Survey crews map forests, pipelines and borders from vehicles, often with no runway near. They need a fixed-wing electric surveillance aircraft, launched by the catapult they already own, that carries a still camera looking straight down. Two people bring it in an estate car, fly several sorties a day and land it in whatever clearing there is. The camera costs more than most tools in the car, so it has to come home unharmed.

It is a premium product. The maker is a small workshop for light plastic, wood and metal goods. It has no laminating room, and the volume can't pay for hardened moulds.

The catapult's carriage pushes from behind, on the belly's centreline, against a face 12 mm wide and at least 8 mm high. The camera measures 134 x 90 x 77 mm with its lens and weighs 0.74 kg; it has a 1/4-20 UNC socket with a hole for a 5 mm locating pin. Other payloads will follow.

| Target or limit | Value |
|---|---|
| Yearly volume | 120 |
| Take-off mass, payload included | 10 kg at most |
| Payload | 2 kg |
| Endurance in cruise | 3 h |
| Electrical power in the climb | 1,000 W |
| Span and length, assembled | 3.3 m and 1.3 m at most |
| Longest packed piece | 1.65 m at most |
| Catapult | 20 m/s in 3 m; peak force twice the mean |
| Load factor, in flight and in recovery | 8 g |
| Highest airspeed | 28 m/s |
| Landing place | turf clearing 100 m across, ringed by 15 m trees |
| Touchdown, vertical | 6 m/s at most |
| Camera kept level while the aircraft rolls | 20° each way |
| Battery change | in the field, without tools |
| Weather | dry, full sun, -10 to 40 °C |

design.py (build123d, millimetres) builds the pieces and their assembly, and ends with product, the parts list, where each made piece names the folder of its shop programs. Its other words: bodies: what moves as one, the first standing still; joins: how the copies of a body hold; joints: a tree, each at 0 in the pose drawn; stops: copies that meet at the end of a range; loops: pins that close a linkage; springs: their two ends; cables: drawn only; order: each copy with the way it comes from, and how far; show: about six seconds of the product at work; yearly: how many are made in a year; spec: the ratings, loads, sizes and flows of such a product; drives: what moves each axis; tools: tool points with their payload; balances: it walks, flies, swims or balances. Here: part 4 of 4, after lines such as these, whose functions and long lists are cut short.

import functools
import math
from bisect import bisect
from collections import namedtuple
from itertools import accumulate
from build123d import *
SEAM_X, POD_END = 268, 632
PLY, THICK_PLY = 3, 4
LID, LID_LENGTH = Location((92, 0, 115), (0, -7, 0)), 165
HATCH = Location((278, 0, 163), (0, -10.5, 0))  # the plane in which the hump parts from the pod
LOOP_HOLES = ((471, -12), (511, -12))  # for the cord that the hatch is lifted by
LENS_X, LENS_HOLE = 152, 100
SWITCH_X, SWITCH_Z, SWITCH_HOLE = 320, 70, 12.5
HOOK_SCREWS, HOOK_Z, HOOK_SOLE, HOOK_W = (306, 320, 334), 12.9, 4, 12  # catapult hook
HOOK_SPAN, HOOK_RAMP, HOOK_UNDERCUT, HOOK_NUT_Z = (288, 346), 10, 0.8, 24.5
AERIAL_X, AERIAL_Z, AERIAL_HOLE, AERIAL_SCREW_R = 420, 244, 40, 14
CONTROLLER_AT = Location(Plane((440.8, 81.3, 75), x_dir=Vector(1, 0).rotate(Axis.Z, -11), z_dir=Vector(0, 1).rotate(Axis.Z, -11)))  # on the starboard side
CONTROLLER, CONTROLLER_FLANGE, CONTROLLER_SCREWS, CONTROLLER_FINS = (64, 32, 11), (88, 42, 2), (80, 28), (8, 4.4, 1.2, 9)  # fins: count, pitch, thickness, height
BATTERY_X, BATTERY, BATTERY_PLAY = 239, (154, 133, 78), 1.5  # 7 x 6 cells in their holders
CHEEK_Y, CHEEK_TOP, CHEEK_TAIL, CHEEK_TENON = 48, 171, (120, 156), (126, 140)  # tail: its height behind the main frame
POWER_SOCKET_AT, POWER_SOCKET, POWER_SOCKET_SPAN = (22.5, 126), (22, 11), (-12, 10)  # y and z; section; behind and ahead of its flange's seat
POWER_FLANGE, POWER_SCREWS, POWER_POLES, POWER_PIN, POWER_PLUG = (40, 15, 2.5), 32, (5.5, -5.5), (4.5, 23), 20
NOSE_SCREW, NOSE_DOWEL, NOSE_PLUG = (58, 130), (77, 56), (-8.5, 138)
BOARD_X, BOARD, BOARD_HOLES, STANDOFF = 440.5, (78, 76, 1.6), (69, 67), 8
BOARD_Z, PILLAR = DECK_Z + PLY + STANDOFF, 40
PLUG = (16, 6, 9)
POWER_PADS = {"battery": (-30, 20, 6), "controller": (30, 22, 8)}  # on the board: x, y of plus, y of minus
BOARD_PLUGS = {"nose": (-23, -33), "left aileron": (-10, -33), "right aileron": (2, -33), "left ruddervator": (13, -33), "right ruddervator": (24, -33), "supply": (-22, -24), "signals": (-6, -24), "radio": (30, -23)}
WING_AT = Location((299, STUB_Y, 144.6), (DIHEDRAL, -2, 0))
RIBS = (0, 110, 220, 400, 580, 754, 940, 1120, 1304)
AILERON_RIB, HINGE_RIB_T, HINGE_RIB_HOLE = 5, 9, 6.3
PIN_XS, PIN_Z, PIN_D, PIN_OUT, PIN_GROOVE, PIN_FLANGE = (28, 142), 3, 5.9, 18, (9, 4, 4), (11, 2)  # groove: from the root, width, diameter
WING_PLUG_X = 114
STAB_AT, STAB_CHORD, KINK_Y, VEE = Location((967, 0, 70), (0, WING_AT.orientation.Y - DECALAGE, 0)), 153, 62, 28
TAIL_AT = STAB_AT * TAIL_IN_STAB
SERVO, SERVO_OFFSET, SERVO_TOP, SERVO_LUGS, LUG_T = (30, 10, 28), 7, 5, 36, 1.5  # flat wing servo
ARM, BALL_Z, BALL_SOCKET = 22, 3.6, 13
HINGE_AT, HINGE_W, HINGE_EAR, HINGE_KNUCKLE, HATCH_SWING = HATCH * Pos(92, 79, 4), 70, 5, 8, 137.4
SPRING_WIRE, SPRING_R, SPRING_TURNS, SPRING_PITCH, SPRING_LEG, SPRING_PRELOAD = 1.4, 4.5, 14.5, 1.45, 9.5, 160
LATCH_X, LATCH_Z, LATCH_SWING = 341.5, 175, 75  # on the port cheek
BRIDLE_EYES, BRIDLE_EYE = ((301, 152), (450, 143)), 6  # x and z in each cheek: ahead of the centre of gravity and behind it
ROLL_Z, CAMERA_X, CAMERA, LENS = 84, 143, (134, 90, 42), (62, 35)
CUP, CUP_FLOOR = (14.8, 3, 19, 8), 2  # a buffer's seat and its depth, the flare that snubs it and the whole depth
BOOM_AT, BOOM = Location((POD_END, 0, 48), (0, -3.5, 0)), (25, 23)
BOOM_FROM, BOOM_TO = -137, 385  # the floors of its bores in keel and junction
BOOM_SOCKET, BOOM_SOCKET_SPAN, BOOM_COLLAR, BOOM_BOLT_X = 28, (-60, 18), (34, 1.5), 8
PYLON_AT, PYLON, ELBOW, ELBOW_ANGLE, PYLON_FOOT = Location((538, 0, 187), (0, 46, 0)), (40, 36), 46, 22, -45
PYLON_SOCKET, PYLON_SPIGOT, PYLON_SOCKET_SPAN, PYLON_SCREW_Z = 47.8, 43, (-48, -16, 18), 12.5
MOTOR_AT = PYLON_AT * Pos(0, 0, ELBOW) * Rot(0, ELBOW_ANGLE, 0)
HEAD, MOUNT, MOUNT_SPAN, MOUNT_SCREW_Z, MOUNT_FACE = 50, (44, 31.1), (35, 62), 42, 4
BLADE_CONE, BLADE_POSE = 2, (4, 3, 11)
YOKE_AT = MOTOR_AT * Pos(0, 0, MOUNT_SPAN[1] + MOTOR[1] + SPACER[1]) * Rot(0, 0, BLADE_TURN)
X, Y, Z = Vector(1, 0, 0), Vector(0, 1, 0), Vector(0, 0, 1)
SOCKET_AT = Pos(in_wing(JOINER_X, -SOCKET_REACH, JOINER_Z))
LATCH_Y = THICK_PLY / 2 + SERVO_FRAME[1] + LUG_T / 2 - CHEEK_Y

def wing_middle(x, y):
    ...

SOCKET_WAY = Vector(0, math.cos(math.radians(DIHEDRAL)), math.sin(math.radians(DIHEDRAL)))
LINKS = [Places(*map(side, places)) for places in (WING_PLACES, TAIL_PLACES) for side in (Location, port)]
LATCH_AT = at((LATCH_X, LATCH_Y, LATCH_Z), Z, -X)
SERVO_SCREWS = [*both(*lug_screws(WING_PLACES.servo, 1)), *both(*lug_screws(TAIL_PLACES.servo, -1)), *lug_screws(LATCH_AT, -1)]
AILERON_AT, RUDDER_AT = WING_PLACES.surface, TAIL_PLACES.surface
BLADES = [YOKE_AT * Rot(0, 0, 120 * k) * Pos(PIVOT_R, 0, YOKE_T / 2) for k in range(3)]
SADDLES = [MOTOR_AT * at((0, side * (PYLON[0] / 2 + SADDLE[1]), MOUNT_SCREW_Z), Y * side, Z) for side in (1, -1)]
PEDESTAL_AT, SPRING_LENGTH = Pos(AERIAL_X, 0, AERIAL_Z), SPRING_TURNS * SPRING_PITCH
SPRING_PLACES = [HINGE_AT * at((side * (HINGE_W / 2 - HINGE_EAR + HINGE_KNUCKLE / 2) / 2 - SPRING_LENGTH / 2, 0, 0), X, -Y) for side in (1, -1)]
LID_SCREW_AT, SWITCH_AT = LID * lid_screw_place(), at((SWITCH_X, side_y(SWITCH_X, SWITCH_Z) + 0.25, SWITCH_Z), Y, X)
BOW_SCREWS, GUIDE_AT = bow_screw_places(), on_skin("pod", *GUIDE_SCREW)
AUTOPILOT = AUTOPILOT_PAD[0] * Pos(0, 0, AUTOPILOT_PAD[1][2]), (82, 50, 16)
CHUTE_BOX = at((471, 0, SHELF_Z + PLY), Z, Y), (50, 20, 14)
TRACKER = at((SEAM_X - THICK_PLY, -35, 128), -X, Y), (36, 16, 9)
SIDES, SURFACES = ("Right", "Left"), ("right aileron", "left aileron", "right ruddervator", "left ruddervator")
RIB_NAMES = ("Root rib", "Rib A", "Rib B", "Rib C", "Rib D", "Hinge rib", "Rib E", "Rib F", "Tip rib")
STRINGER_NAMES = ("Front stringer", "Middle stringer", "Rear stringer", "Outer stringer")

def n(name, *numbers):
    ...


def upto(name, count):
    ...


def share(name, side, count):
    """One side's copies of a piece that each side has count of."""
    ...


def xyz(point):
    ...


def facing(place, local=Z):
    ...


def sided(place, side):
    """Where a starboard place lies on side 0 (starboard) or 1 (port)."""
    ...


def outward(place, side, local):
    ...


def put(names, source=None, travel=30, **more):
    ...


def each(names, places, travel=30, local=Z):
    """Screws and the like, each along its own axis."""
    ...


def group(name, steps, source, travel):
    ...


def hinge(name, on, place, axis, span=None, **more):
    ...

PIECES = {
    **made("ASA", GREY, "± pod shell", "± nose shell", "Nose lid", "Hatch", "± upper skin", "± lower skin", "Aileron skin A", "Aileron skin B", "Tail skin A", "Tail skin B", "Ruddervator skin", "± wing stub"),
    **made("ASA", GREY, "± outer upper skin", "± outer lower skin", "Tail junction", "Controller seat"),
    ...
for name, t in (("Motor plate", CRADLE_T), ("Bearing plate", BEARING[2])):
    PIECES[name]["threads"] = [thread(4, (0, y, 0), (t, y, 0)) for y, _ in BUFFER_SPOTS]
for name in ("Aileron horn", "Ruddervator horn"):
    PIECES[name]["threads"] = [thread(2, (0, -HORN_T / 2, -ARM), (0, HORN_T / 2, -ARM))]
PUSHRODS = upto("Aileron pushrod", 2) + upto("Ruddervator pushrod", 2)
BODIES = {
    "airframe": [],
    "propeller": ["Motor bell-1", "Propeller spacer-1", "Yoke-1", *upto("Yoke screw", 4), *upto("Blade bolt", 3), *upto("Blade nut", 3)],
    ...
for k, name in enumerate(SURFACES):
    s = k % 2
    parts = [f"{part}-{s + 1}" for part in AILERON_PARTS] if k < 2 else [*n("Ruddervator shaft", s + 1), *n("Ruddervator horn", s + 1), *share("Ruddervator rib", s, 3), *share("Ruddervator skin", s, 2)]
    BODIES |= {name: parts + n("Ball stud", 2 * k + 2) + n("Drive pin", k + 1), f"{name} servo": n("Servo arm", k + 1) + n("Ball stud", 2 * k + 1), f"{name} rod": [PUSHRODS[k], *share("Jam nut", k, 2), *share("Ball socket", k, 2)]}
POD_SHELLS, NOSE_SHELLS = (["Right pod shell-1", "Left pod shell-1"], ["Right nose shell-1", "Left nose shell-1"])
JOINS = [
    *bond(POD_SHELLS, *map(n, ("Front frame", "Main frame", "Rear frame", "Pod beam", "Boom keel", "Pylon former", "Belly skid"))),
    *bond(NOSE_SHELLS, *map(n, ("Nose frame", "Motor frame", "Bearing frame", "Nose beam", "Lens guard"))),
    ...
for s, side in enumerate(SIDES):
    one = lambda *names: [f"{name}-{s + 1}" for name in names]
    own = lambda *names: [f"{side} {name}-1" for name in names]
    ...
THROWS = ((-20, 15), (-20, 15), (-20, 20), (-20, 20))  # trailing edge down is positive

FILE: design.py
FOLDS = [(-BLADE_CONE - pose, 90 - pose) for pose in BLADE_POSE]
JOINTS = [
    hinge("propeller", "airframe", YOKE_AT, facing(YOKE_AT, -Z)),  # forward thrust is positive
    *(hinge(f"blade {k + 1}", "propeller", place, facing(place, -Y), FOLDS[k], holds_by="load") for k, place in enumerate(BLADES)),
    hinge("camera roll", "airframe", (CAMERA_X, 0, ROLL_Z), X, (-25, 25)),
    hinge("latch", "airframe", LATCH_AT, -Z, (0, LATCH_SWING)),
    hinge("hatch", "airframe", HINGE_AT, facing(HINGE_AT, -X), (0, HATCH_SWING), after={"latch": LATCH_SWING}, holds_by=["Servo arm-5", "Latch keeper-1"]),
]
STOPS = [
    {"joint": "hatch", "at": HATCH_SWING, "between": ["Satellite aerial-1", "Right upper skin-1"]},
    *({"joint": f"blade {k}", "at": end, "between": [f"Blade-{k}", "Yoke-1"]} for k, ends in enumerate(FOLDS, 1) for end in ends),
]
SERVO_DRIVE = {"rated": 0.2, "peak": 0.5, "speed": 450}
DRIVES = [
    {"joint": "propeller", "by": ["Motor stator-1", "Motor bell-1"], "rated": 1.0, "peak": 1.5, "speed": 45000},
    {"joint": "camera roll", "by": ["Gimbal stator-1", "Gimbal rotor-1"], "rated": 0.15, "peak": 0.3, "speed": 120},
    {"joint": "latch", "by": ["Servo-5", "Servo arm-5"], **SERVO_DRIVE},  # the arm itself is the bolt
]
LOOPS = []
for k, (name, link) in enumerate(zip(SURFACES, LINKS)):
    axis = facing(link.surface, Y)
    JOINTS += [hinge(f"{name} servo", "airframe", link.servo, axis, THROWS[k]), hinge(f"{name} rod", f"{name} servo", link.near * Pos(0, 0, BALL_Z), axis), hinge(name, "airframe", link.surface, axis, THROWS[k])]
    LOOPS.append({"between": [f"{name} rod", name], "at": xyz(link.far * Pos(0, 0, BALL_Z)), "axis": xyz(axis)})
    DRIVES.append({"joint": f"{name} servo", "by": [f"Servo-{k + 1}", f"Servo arm-{k + 1}"], **SERVO_DRIVE})
SPRINGS = [{"copy": f"Hatch spring-{k}", "from": ["airframe", xyz(place * Pos(SPRING_LEG, SPRING_R, 0))], "to": ["hatch", xyz(place * Pos(SPRING_LEG, -SPRING_R, SPRING_LENGTH))]} for k, place in enumerate(SPRING_PLACES, 1)]


# ---- Order of assembly
def servo_steps(k, source):
    return [put([f"Servo-{k + 1}", f"Servo arm-{k + 1}"], source, 60), *each(share("Servo screw", k, 2), SERVO_SCREWS[2 * k :], 12)]


def link_steps(k):
    link, ends = LINKS[k], list(zip(share("Ball stud", k, 2), share("Ball socket", k, 2)))
    return group(f"{SURFACES[k]} link", [put([PUSHRODS[k]]), *each(share("Jam nut", k, 2), (link.near, link.far), 15, -X), put(ends[0], facing(link.near, -X), 15), put(ends[1], facing(link.far, -X), 15)], facing(link.near), 4)


def wing_steps(s):
    side, one, own = SIDES[s].lower(), lambda *names: [f"{name}-{s + 1}" for name in names], lambda name: [f"{SIDES[s]} {name}-1"]
    aft, out, up = (outward(WING_AT, s, v) for v in (X, Y, Z))
    over = outward(AILERON_AT, s, Z) * (1 - 2 * s)
    aileron = [put(one("Aileron tube")), put(one("Aileron root rib"), -out), put(one("Aileron horn"), -out), put(one("Drive pin"), -out), put(one("Aileron mid rib"), out, 300), put(one("Aileron hanger"), out, 300), put(one("Aileron tip rib"), out), put(one("Aileron skin A"), over), put(one("Aileron skin B"), -over)]
    steps = [
        put(one("Spar web")),
        put(one(*RIB_NAMES), up, 40),
        *(put([cap], up * k) for cap, k in zip(share("Spar cap", s, 2), (1, -1))),
        put(one("Rear spar"), aft),
        put(share("Shear block", s, 2), aft),
        put(one("Joiner sleeve"), -out, 240),
        put(one("Joiner"), -out, 240),
        put(share("Wing pin", s, 2) + one("Harness plug"), out),
        put(share("Tip nut", s, 2), -out, 10),
        put(one("Servo frame"), aft, 5),
        put(one(*STRINGER_NAMES), -up, 40),
        *(put(own(skin), -up) for skin in ("lower skin", "outer lower skin")),
        *(put(own(skin), up) for skin in ("upper skin", "outer upper skin")),
        *servo_steps(s, -up),
        {"group": f"{side} aileron", "steps": aileron},
        put([f"@{side} aileron"], path=[xyz(out * (HINGE_RIB_T + 1.5)), xyz(aft * 60)]),
        put(own("wing tip"), out),
        put(share("Tip screw", s, 2), out, 45),
        put(own("servo cover"), -up),
        *link_steps(s),
    ]
    return [*group(f"{side} wing", steps, out, 120), put(share("Wing lock screw", s, 2), up, 15)]


def tail_steps(s):
    side, one = SIDES[s].lower(), lambda *names: [f"{name}-{s + 1}" for name in names]
    aft, out, up = (outward(TAIL_AT, s, v) for v in (X, Y, Z))
    ribs, (upper, lower) = share("Ruddervator rib", s, 3), share("Ruddervator skin", s, 2)
    rudder = [put(one("Ruddervator shaft")), put(ribs[:1], -out), put(one("Ruddervator horn"), -out), put(n("Drive pin", s + 3), -out), put(ribs[1:2], out, 170), put(ribs[2:], out), put([upper], up), put([lower], -up)]
    panel = [put(one("Tail spar")), put(one("Tail root rib"), -out, 50), put(one("Tail inner rib", "Tail mid rib"), out, 90), put(one("Tail pin"), -out), put(one("Tail rear spar"), aft), put(one("Tail outer rib"), -aft), put(one("Tail skin A"), up * (1 - 2 * s)), put(one("Tail skin B"), up * (2 * s - 1)), put(one("Tail tip"), out)]
    return [
        put(share("Tail insert", s, 2), up, 12),
        *servo_steps(2 + s, up),
        put([f"{SIDES[s]} housing lid-1"], up),
        put(share("Housing screw", s, 2), up, 12),
        *group(f"{side} ruddervator", rudder, out, 30),
        *link_steps(2 + s),
        *group(f"{side} tail panel", panel, out, 340),
        put(one("Tail clamp screw", "Tail screw"), up, 12),
    ]


def stub_steps(s):
    out, up = (outward(WING_AT, s, v) for v in (Y, Z))
    steps = [put([f"{SIDES[s]} wing stub-1"]), put(share("Lock insert", s, 2), up, 15), put(n("Harness socket", s + 1), out, 15)]
    return [*group(f"{SIDES[s].lower()} stub", steps, out, 80), put([f"{SIDES[s]} root fairing-1"], (-1, 1 - 2 * s, 0.2), 40)]


PYLON_UP, SHAFT_WAY, BOOM_WAY = facing(PYLON_AT), facing(MOTOR_AT), facing(BOOM_AT, X)
CONTROLLER_OUT, HINGE_WAY = facing(CONTROLLER_AT), facing(HINGE_AT, X)
WING_CARRIER = [
    put(n("Cheek", 2)),
    put(n("Servo frame", 3), Y),
    *servo_steps(4, Y),
    put(n("Well floor"), Y),
    put(n("Well wall"), Y),
    put(n("Wing socket"), (0, SOCKET_WAY.Y, -SOCKET_WAY.Z), 70),
    put(n("Cheek"), path=[[0, THICK_PLY + 0.2, 0.15], xyz(SOCKET_WAY * 70)]),
]
CHASSIS = [
    put(n("Deck")),
    put(n("Main frame"), X, 100),
    put(n("Battery pad"), -X),
    put(upto("Standoff", 4), Z),
    put(upto("Deck screw", 4), -Z),
    put(n("Power board"), Z),
    put(upto("Pillar", 4), Z),
    *group("wing carrier", WING_CARRIER, -X, 100),
    put(upto("Battery guide", 2), -X),
    put(n("Rear frame"), X),
    *group("front frame", [put(n("Front frame")), put(upto("Nose nut", 2), X), put([*upto("Nose dowel", 2), "Harness socket-3"], -X), put(n("Power socket") + upto("Power contact", 2), -X), put(upto("Socket screw", 2), -X), put(upto("Socket nut", 2), X)], -X, 80),
    *group("pod beam", [put(n("Pod beam")), put(upto("Belly insert", 4), -Z), put(upto("Hook nut", 3), Z)], -Z, 30),
    put(n("Keel strip"), -Z),
    *group("boom root", [put(n("Boom keel")), put(n("Harness socket", 4), -BOOM_WAY), put(n("Boom socket"), BOOM_WAY, 60)], X, 30),
]
AVIONICS = [put(n("Shelf")), put(["Radio-1", "Satellite receiver-1"], -Z), put(["Autopilot pad-1", "Parachute controller-1"], Z), put(n("Autopilot"), Z)]
GIMBAL = [
    put(["Gimbal stator-1", "Gimbal rotor-1"]),
    put(n("Motor plate"), -X),
    put(n("Buffer", 1, 2) + upto("Motor plate screw", 4), -X),
    put(n("Cradle"), X),
    put(upto("Cradle screw", 4), X),
    put(n("Axle screw"), -X),
    put(n("Axle spacer"), X),
    *group("rear bearing", [put(n("Bearing plate")), put(["Inner ring-1", "Outer ring-1"], X), put(n("Buffer", 3, 4), X)], X, 30),
    put(n("Axle shim"), X),
    put(n("Axle nut"), X),
    *group("buffer bar", [put(n("Buffer bar")), put(n("Gimbal driver"), -X)], X, 30),
    put(n("Camera pin"), Y),
    put(n("Camera"), -Y, 100),
    put(n("Camera screw"), Y),
]
NOSE = [
    put(NOSE_SHELLS[:1]),
    put(n("Motor frame"), -Y, 120),
    *group("bearing frame", [put(n("Bearing frame")), put(upto("Buffer nut", 2), -X), put(n("Nose beam"), -X), put(upto("Deck insert", 2), Z, 12)], -Y, 200),
    *group("nose frame", [put(n("Nose frame")), put(n("Harness plug", 3), X), put(n("Tracker"), -X)], -Y, 200),
    *group("lid sill", [put(n("Lid sill")), put(n("Lid insert"), facing(LID_SCREW_AT))], -Y, 60),
    put(NOSE_SHELLS[1:], -Y, 100),
    put(n("Lens guard"), -Z, 40),
    put(n("Window"), -Z),
    {"group": "gimbal", "steps": GIMBAL},
    put(["@gimbal"], path=[[CUP[3] + 2, 0, 0], [0, 0, 7], [240, 0, 0]]),
    put(upto("Buffer screw", 2), X, 50),
]
PYLON_STEPS = [
    put(n("Pylon tube")),
    put(n("Pylon head"), SHAFT_WAY),
    put(n("Pylon brace"), -PYLON_UP, 100),
    put(n("Grommet"), facing(MOTOR_AT, -X)),
    put(n("Pylon scoop"), facing(MOTOR_AT, -X)),
    *group("motor", [put(["Motor stator-1", "Motor bell-1"]), put(n("Motor mount"), -SHAFT_WAY), put(upto("Motor screw", 4), -SHAFT_WAY, 40), put(n("Mount spacer"), -SHAFT_WAY)], SHAFT_WAY, 30),
    *each(upto("Saddle washer", 2), SADDLES),
    put(n("Mount bolt"), -Y, 60),
    put(n("Mount nut"), Y),
]
PROPELLER = [put(n("Yoke"))]
for k, place in enumerate(BLADES, 1):
    PROPELLER += [put(n("Blade", k), facing(place, X)), put(n("Blade bolt", k), facing(place, Y)), put(n("Blade nut", k), facing(place, -Y), 10)]
HATCH_STEPS = [
    put(n("Hatch")),
    put(n("Latch keeper"), (0, 1, -0.5)),
    put(n("Hatch bow"), facing(HATCH, -Z), 60),
    *group("satellite aerial", [put(n("Aerial pedestal")), put(n("Satellite aerial"), Z), put(upto("Aerial screw", 3), -Z)], Z, 30),
    put(n("Hinge leaf"), (0, 1, 0.5)),
    put(n("Hatch spring", 1), HINGE_WAY),
    put(n("Hatch spring", 2), -HINGE_WAY),
]
LID_STEPS = [put(n("Nose lid")), put(["Lid tongue-1", "Lid bow-1"], facing(LID, -Z)), *each(upto("Bow screw", 2), BOW_SCREWS, 12)]

ORDER = [
    put(POD_SHELLS[:1]),
    *group("chassis", CHASSIS, -Y, 240),
    *group("pylon root", [put(n("Pylon socket")), put(n("Pylon former"), -PYLON_UP)], -Y, 120),
    put(POD_SHELLS[1:], -Y, 120),
    put(n("Hatch guide"), path=[xyz(facing(GUIDE_AT, -Z)), [10, 4, 11], [0, 0, 60]]),
    put(n("Guide screw"), facing(GUIDE_AT), 12),
    put(n("Pitot"), Y),
    put(n("Safety button"), -Y),
    *(put(n("Panel nut", k), path=[[0, -side * 40, 0], [-140, 0, 0]]) for k, side in ((1, 1), (2, -1))),
    *group("whip aerial", [put(n("Blister")), put(n("Whip aerial"), X), put(n("Aerial nut"), -X, 10)], -Y, 40),
    put(["Belly skid-1", "Catapult hook-1", "Right foot-1", "Left foot-1"], -Z),
    put(upto("Hook screw", 3) + upto("Foot washer", 4), -Z),
    put(upto("Belly screw", 4), -Z),
    *group("controller seat", [put(n("Controller seat")), put(upto("Controller insert", 4), CONTROLLER_OUT, 12)], CONTROLLER_OUT, 30),
    *stub_steps(0),
    *stub_steps(1),
    put(n("Hinge base"), (0, 1, 1)),
    *group("pylon", PYLON_STEPS, PYLON_UP, 80),
    put(n("Pylon bolt"), -Y, 60),
    put(n("Pylon nut"), Y),
    put(n("Motor controller"), CONTROLLER_OUT),
    put(upto("Controller screw", 4), CONTROLLER_OUT, 12),
    *group("tail", [put(n("Tail junction")), put(n("Boom"), -BOOM_WAY, 100), *group("boom bung", [put(n("Boom bung")), put(n("Harness plug", 4), -BOOM_WAY)], -BOOM_WAY, 30), put(n("Tail skid"), facing(BOOM_AT, -Z)), *tail_steps(0), *tail_steps(1)], BOOM_WAY, 170),
    put(n("Boom bolt"), -Y, 50),
    put(n("Boom nut"), Y),
    *group("avionics", AVIONICS, Z, 150),  # every lead is on the power board by now
    put(n("Pillar", 5, 6, 7, 8), Z, 130),
    put(n("Bay floor"), Z, 90),
    put(upto("Floor screw", 4), Z, 90),
    put(n("Parachute"), Z, 90),
    {"group": "hatch", "steps": HATCH_STEPS},
    put(["@hatch"], facing(HATCH), 90, aside={"Servo arm-5": [-10, 0, 0]}),  # the servo turns its arm out of the way
    put(n("Hinge pin"), -HINGE_WAY, 80),
    put(n("Battery"), -X, 190),
    put(n("Battery strap"), in_place="tied"),
    *group("nose", NOSE, -X, 70),
    *(step for k in (1, 2) for step in (
        {"group": f"nose stud {k}", "steps": [put(n("Nose stud", k)), put(n("Nose screw", k), -X)]},
        put([f"@nose stud {k}"], path=[[-22, 0, 0], [0, 0, 60]]),
    )),
    *(step for k in (1, 2) for step in group(f"deck stud {k}", [put(n("Deck stud", k)), put(n("Nose screw", k + 2), Z)], Z, 130)),
    *wing_steps(0),
    *wing_steps(1),
    put(n("Propeller spacer"), SHAFT_WAY, 40),
    *group("propeller", PROPELLER, SHAFT_WAY, 30),
    put(upto("Yoke screw", 4), SHAFT_WAY, 40),
    put(n("Battery plug"), path=[[-14, 0, 0], [0, 6, 0], [0, 0, 60]]),  # only now is the aircraft live
    {"group": "nose lid", "steps": LID_STEPS},
    put(["@nose lid"], turn={"at": xyz(LID * Pos(0, 0, 24)), "axis": [0, -1, 0], "angle": 5}, path=[[10, 0, 2.2], [0, 0, 60]]),
    put(n("Lid screw"), facing(LID_SCREW_AT)),
]


# ---- Cables
def lead(d, colour, *points):
    """A cable through its points; a body's name among them holds for those that follow."""
    body, bodies, path = "airframe", [], []
    for point in points:
        if isinstance(point, str):
            body = point
        else:
            bodies.append(body)
            path.append(Vector(xyz(point)))
    runs = [(b - a).normalized() for a, b in zip(path, path[1:])]
    ways = [(a + b).normalized() for a, b in zip(runs, runs[1:])]
    ways = [runs[0] * 2 - ways[0], *ways, runs[-1] * 2 - ways[-1]] if ways else runs * 2
    return {"d": d, "finish": f"{colour} rubber", "through": [[b, xyz(p), xyz(w.normalized())] for b, p, w in zip(bodies, path, ways)]}


def cores(colours, d, step, *points):
    """Wires side by side, step apart."""
    shifts = [Vector(step) * (k - (len(colours) - 1) / 2) for k in range(len(colours))]
    return [lead(d, colour, *(p if isinstance(p, str) else Vector(p) + shift for p in points)) for colour, shift in zip(colours, shifts)]


SERVO_WIRES, TWIN = ("brown", "red", "orange"), ("black", "red")
AUTOPILOT_TOP, CHUTE_BOX_TOP = (place.position.Z + size[2] for place, size in (AUTOPILOT, CHUTE_BOX))


def on_board(x, y, above=0):
    return BOARD_X + x, y, BOARD_Z + BOARD[2] + above


def from_plug(name):
    return on_board(*BOARD_PLUGS[name]), on_board(*BOARD_PLUGS[name], 14)


def through(place, side, *points):
    return [sided(place * Pos(point), side) for point in points]


def wing_leads(s):
    k = 1 - 2 * s
    crossing = [(441, -22, 68.5), (432, 4, 69), (431, 38, 72)] * (1 - s) + [(429, -44, 69)] * s
    ribs = [(WING_PLUG_X, y, wing_middle(WING_PLUG_X, y)) for y in RIBS[1 : AILERON_RIB + 1]]
    return [
        *cores(SERVO_WIRES, 1.1, X * 1.15, *from_plug(SURFACES[s]), *crossing, (429, k * 57, 88), (424, k * 56, 124), (415, k * 59, 141), *through(WING_AT, s, (WING_PLUG_X, -35, PIN_Z), (WING_PLUG_X, -PLUG[2], PIN_Z))),
        *cores(SERVO_WIRES, 1.1, Z * 1.15, *through(WING_AT, s, (WING_PLUG_X, PLUG[2], PIN_Z), *ribs, (118, 775, 1), (118, 802, 0), (104, 817, 0), (90, 806, 0), (89, 796.4, 0))),
    ]


def tail_leads(s):
    k, (x, y) = 1 - 2 * s, BOARD_PLUGS[SURFACES[2 + s]]
    x, end = BOARD_X + x, BOOM_FROM + PLUG[2]
    boom = through(BOOM_AT, s, (end, 3, 0), (end + 20, 3, 1), (BOOM_BOLT_X, 3, 7), (190, 3, 4), (BOOM_TO, 3, 2))
    return [
        *cores(SERVO_WIRES, 1.1, X * 1.15, *from_plug(SURFACES[2 + s]), (x, -39, 65), (x, -45, 57), (x, -44, 44), (x, -35, 41), (x + 3, -12 + 4 * k, 41), (478, 3 * k, 40), *through(BOOM_AT, s, (BOOM_FROM - PLUG[2], 3, 0))),
        *cores(SERVO_WIRES, 1.1, Z * 1.15, *boom, *through(STAB_AT, s, (68, 20, 0), (80, KINK_Y, 0)), *through(TAIL_AT, s, (76, -46, 0), (80, -34, 2), (80, -24, 3.5))),
    ]


def on_controller(x, y):
    """A lead's last two points, square to the controller's inner face."""
    return through(CONTROLLER_AT, 0, (x, y, -CONTROLLER[2] - 6), (x, y, -CONTROLLER[2]))


def battery_leads(k):
    """Plus (0) or minus: from the battery to its plug, from the socket to the board, and from there to the motor controller."""
    colour, pole, (_, z) = ("red", "black")[k], POWER_POLES[k], POWER_SOCKET_AT
    y, (x0, *ys0), (x1, *ys1) = POWER_SOCKET_AT[0] + pole, POWER_PADS["battery"], POWER_PADS["controller"]
    plug, socket = SEAM_X - POWER_SOCKET_SPAN[1] - POWER_PLUG, SEAM_X - POWER_SOCKET_SPAN[0] + 2
    return [
        lead(5, colour, (BATTERY_X, -y, 111), (231, 2 - y, 112), (222 + 6 * k, 0, 118), (230 + 2 * k, y - 3, z - 1), (plug, y, z)),
        lead(5, colour, (socket, y, z), (296, y + 2 + 2 * k, 122), (322 + 14 * k, 48, 121), (362, 63 - 6 * k, 120.5), (397, 65.5 - 6 * k, 120), (414 + 2 * k, 64 - 6 * k, 103), (414 + 7 * k, 58 - 2 * k, 80), (414 + 7 * k, 40, 66), on_board(x0 + 2 + 3 * k, ys0[k] + 6, 14), on_board(x0, ys0[k])),
        lead(5, colour, on_board(x1, ys1[k]), on_board(x1 - 3, ys1[k] + 5, 14 + 5 * k), (458 - 12 * k, 43, 67), *on_controller(14 - 12 * k, 7)),
    ]


def phase_lead(k):
    y, (x, end) = 4.3 * k, tuple(Vector(5.8, 0).rotate(Axis.Z, 45 * k))[:2]
    return lead(4, "black", *on_controller(27, -6 - 5 * k)[::-1], (483, 45, 84 + 5 * k), (500, 28 + y, 100 + 2 * k), (498, 8 + y, 128), *through(PYLON_AT, 0, (4, y, -44), (8, y, PYLON_SCREW_Z)), *through(MOTOR_AT, 0, (7, y, 20), (8, y, MOUNT_SCREW_Z), (x, end, MOUNT_SPAN[1] - 6), (x, end, MOUNT_SPAN[1])))


def bridle(x, z, side):
    """One leg of the parachute's bridle, looped through its eye and over the cheek's edge."""
    return lead(3, "white", *((x, side * (CHEEK_Y + out), z + up) for out, up in ((-3, 1), (1, 0.5), (7, 8), (2, 15.5), (-3, 15))))


# Rails. Battery, 21.6 V, 80 A protection. Its plug, under the nose lid, is the main switch, and takes the charger. From its socket 10 AWG leads go to the power board,
#   over the shunts to the 80 A controller, and three 12 AWG phase leads up the pylon to the motor (50 A). The controller commutates without sensors and brakes the motor;
#   a thermistor lead comes from the stator.
# 21.6 V behind a 15 A fuse, and each behind a small fuse of its own: the radio, the gimbal driver (by the nose plug) with its motor and encoder, and four converters.
# 6.5 V, 2 A, twice: one rail for the aileron servos, by the root plugs; one for the ruddervator servos, by the boom's plug. Their signals come from the autopilot over the board.
# 5 V, 2 A: autopilot, and from it the receiver with its aerial and the pitot; behind a fuse, by the nose plug, the tracker.
#   The compass lies in the satellite aerial, far from the battery's leads; a lead of four cores beside the aerial's own joins it to the autopilot
#   At the board the autopilot's supply lead ends in a JST GH plug of 6 poles and its signal lead in one of 7, so they can't be swapped
# 12 V, 2 A: the camera, by the nose plug. Through that plug too the autopilot commands and reads the gimbal (serial), triggers the camera, and hears its shutter.
# Stop: the throttle signal passes through the parachute controller, which has its own cell, drives the latch servo and reads the safety button. It cuts the motor before it
#   opens the hatch, and on the ground until the button is pressed. The hinge springs throw the hatch over to starboard, and the pilot chute springs out into clear air.
# Leads end in plugs at the bought units, and data cores run beside the supply cores drawn
NOSE_Y, NOSE_Z = NOSE_PLUG
CABLES = [
    *battery_leads(0),
    *battery_leads(1),
    *map(phase_lead, (-1, 0, 1)),
    lead(1.5, "black", *on_controller(20, -13)[::-1], (483, 44, 98), (492, 24, 112), (491, 10, 138), *through(PYLON_AT, 0, (-4, 4, -42), (-6, 0, ELBOW - 10)), *through(MOTOR_AT, 0, (-8, 0, 19), (-13, 0, 26), (-19, 0, 28), (-24, 0, 31), (-25, 0, 41), (-31, 0, 52), (-30, 0, 62), (-23, 0, 66.5))),
    *(wire for s in (0, 1) for wire in (*wing_leads(s), *tail_leads(s))),
    *cores(TWIN, 1.5, X * 1.6, *from_plug("supply"), (420, -36, 69), (421, -48, 78), (421, -52, 92), (421, -47, 100), (421, -41, 100)),
    lead(2.5, "white", *from_plug("signals"), (436, -36, 69), (438, -48, 78), (438, -53, 92), (438, -48, 100), (438, -41, 100)),
    *cores(TWIN, 1.5, Z * 1.6, *from_plug("radio"), (462, -30, 69), (448, -41, 75), (443, -38, 79), (442, -31, 79)),
    lead(2, "white", (433, -31, 80), (433, -40, 81), (433, -47, 90), (433, -45, 97), (433, -41, 98)),
    *cores(TWIN, 1.5, X * 1.6, (450, 41, 100), (450, 47, 98), (451, 49, 89), (452, 41, 81), (452, 30, 80)),
    *cores(TWIN, 1.5, Y * 1.6, (448, 0, AUTOPILOT_TOP), (451, 0, 115), (460, 0, 117), (468, 0, 112), (470, 0, CHUTE_BOX_TOP)),
    lead(1.8, "white", (470, 16, CHUTE_BOX_TOP), (469, 20, 112), (464, 38, 114), (456, 54, 101), *on_controller(12, -12)),
    *cores(SERVO_WIRES, 1.1, Y * 1.15, (474, -10, CHUTE_BOX_TOP), (471, -12, 115), (452, -18, 122), (397, -22, 123), (378, -30, 126), (362, -36, 133), (347, -36, 135), (LATCH_X, LATCH_Y + 2, LATCH_Z - SERVO_TOP - SERVO[2])),
    *(wire for k, end in ((1, [(424, 28, 114), (425, 24, AUTOPILOT_TOP)]), (-1, [(455, -26, 115), (466, -20, 111), (468, -18, CHUTE_BOX_TOP)])) for wire in cores(TWIN, 1.3, Z * 1.4, (SWITCH_X + 6, k * 75, SWITCH_Z), (360, k * 74, 88), (380, k * 71, 106), (397, k * 68, 109), (410, k * 53, 114), (420, k * 38, 116), *end)),
    lead(1.8, "brown", (426, -31, 79), (427, -42, 79), (444, -52, 75), (483, -45, 73), (508, -38, 72), (517, -43, 72), (520, -52, 72), (526, -59, 68), (536, -60, 66)),
    lead(1.8, "brown", "hatch", (AERIAL_X, 0, AERIAL_Z), (419, 3, 238.5), (416, 16, 235), (408, 34, 228), (392, 49, 215), (366, 56.5, 201), "airframe", (372, 62.5, 184), (398, 63, 177), (428, 59, 168), (452, 57, 146), (462, 56, 112), (463, 50, 90), (463, 40, 81), (463, 30, 80)),
    lead(2, "grey", "hatch", (AERIAL_X - 2.5, 0, AERIAL_Z), (416.5, 3, 238.5), (413.5, 16, 235), (406, 33, 228.5), (390, 47.5, 216.5), (363.5, 56, 202), "airframe", (370, 62.5, 181.5), (398, 63, 174), (426, 59, 165), (440, 57, 146), (440, 55, 124), (440, 48, 116), (440, 36, 116), (440, 30, AUTOPILOT_TOP)),
    *cores((*TWIN, "orange", "yellow"), 1.4, (1, 0, 1.1), *from_plug("nose"), (416, -46, 72), (414, -60, 94), (407, -62, 114), (397, -62, 121), (360, -60, 121), (330, -48, 121), (297, -19, 121), (286, -13, 125), (283, -12, 134), (SEAM_X + PLUG[2], NOSE_Y - 3, NOSE_Z)),
    lead(3, "white", (414, -20, AUTOPILOT_TOP), (412, -21, 116), (406, -24, 122), (397, -24, 123.5), (340, -14, 122), (297, -5, 121), (287, -4, 125), (284, -4, 134), (SEAM_X + PLUG[2], NOSE_Y + 4, NOSE_Z)),
    *cores(TWIN, 1.3, Z * 1.4, (SEAM_X - PLUG[2], NOSE_Y - 5, NOSE_Z), (251, -16, 136), (246, -25, 131), (249, -33, 128), (SEAM_X - THICK_PLY - TRACKER[1][2], -35, 128)),
    lead(3.5, "black", (SEAM_X - PLUG[2], NOSE_Y + 1, NOSE_Z), (240, -14, 136), (224, -34, 124), (221, -42, 104), (221, -44, 84), (222, -41, 66), (228, -33, 55), (229.5, -22, 53)),
    *cores(("black", "yellow", "blue", "grey"), 1.3, Z * 1.35, (225.5, -16, 44), (214, -34, 42), (190, -62, 48), (120, -60, 52), (84, -46, 50), (62, -28, 53), (54, -18, 62), (53, -14.5, 70)),
    *cores((*TWIN, "white"), 1.5, X * 1.6, (225.5, 12, 50), (219, 8, 45), (216, -6, 40), (216, -22, 44), "camera roll", (218, -30, 57), (215, -30, 67), (CAMERA_X + CAMERA[0] / 2 + 1, -30, 71)),
    *(bridle(x, z, side) for x, z in BRIDLE_EYES for side in (1, -1)),
    lead(2.5, "black", "hatch", (*LOOP_HOLES[0], 229), (475, -12, 235), (484, -12, 238), (502, -13, 236), (517, -14, 229), (519, -13, 219), (*LOOP_HOLES[1], 211)),
]

product = {
    "name": "Fixed-wing survey aircraft",
    "yearly": 120,
    "pieces": PIECES,
    "bodies": BODIES,
    "joins": JOINS,
    "joints": JOINTS,
    "stops": STOPS,
    "loops": LOOPS,
    "springs": SPRINGS,
    "drives": DRIVES,
    "tools": [{"on": "Cradle-1", "at": [LENS_X, 0, ROLL_Z], "payload_kg": 2}],
    "balances": True,  # it flies
    "cables": CABLES,
    "order": ORDER,
    "show": [
        {"move": {"propeller": 720, **{f"blade {k}": -pose for k, pose in enumerate(BLADE_POSE, 1)}, "right aileron servo": -20, "left aileron servo": 15, "camera roll": 25}, "seconds": 1.2, "steady": True},
        {"move": {"propeller": 1440, "right aileron servo": 15, "left aileron servo": -20, "right ruddervator servo": 20, "left ruddervator servo": -20, "camera roll": -25}, "seconds": 1.2, "steady": True},
        {"move": {"propeller": 2160, "right aileron servo": 0, "left aileron servo": 0, "right ruddervator servo": -20, "left ruddervator servo": -20, "camera roll": 0}, "seconds": 1.2, "steady": True},
        {"move": {"right ruddervator servo": 0, "left ruddervator servo": 0, **{f"blade {k}": ends[1] for k, ends in enumerate(FOLDS, 1)}, "latch": LATCH_SWING}, "seconds": 1.2},
        {"move": {"hatch": HATCH_SWING}, "seconds": 1.2},
    ],
    "spec": {
        "size": [1200, 2940, None],
        "grams": 10000,  # at take-off with the whole payload
        "volts": 21.6,
        "watts": 1000,  # in the climb; it cruises on about 205 W, for 3 hours
        "loads": [
            {"on": "Catapult hook-1", "newtons": 1340, "way": [-1, 0, 0], "at": [HOOK_SPAN[1], 0, (HOOK_Z + HOOK_SOLE) / 2]},  # 10 kg to 20 m/s in 3 m: a rubber catapult starts at twice the mean
            {"on": "Wing socket-1", "newtons": 800, "way": [0, 0, 1], "at": xyz(SOCKET_AT)},  # the wing at 8 g
            *({"on": f"Cheek-{k}", "newtons": 400, "way": [0, 0, 1], "at": [x, y, z + BRIDLE_EYE / 2]} for k, y, (x, z) in zip((1, 2), (CHEEK_Y, -CHEEK_Y), BRIDLE_EYES)),  # the parachute opens at 8 g, on two legs
            {"on": "Belly skid-1", "newtons": 1000, "way": [0, 0, 1], "at": [610, 0, 0]},  # its share of a landing on turf
            {"on": "Yoke-1", "newtons": 40, "way": xyz(-SHAFT_WAY), "at": xyz(YOKE_AT)},  # thrust
        ],
    },
}
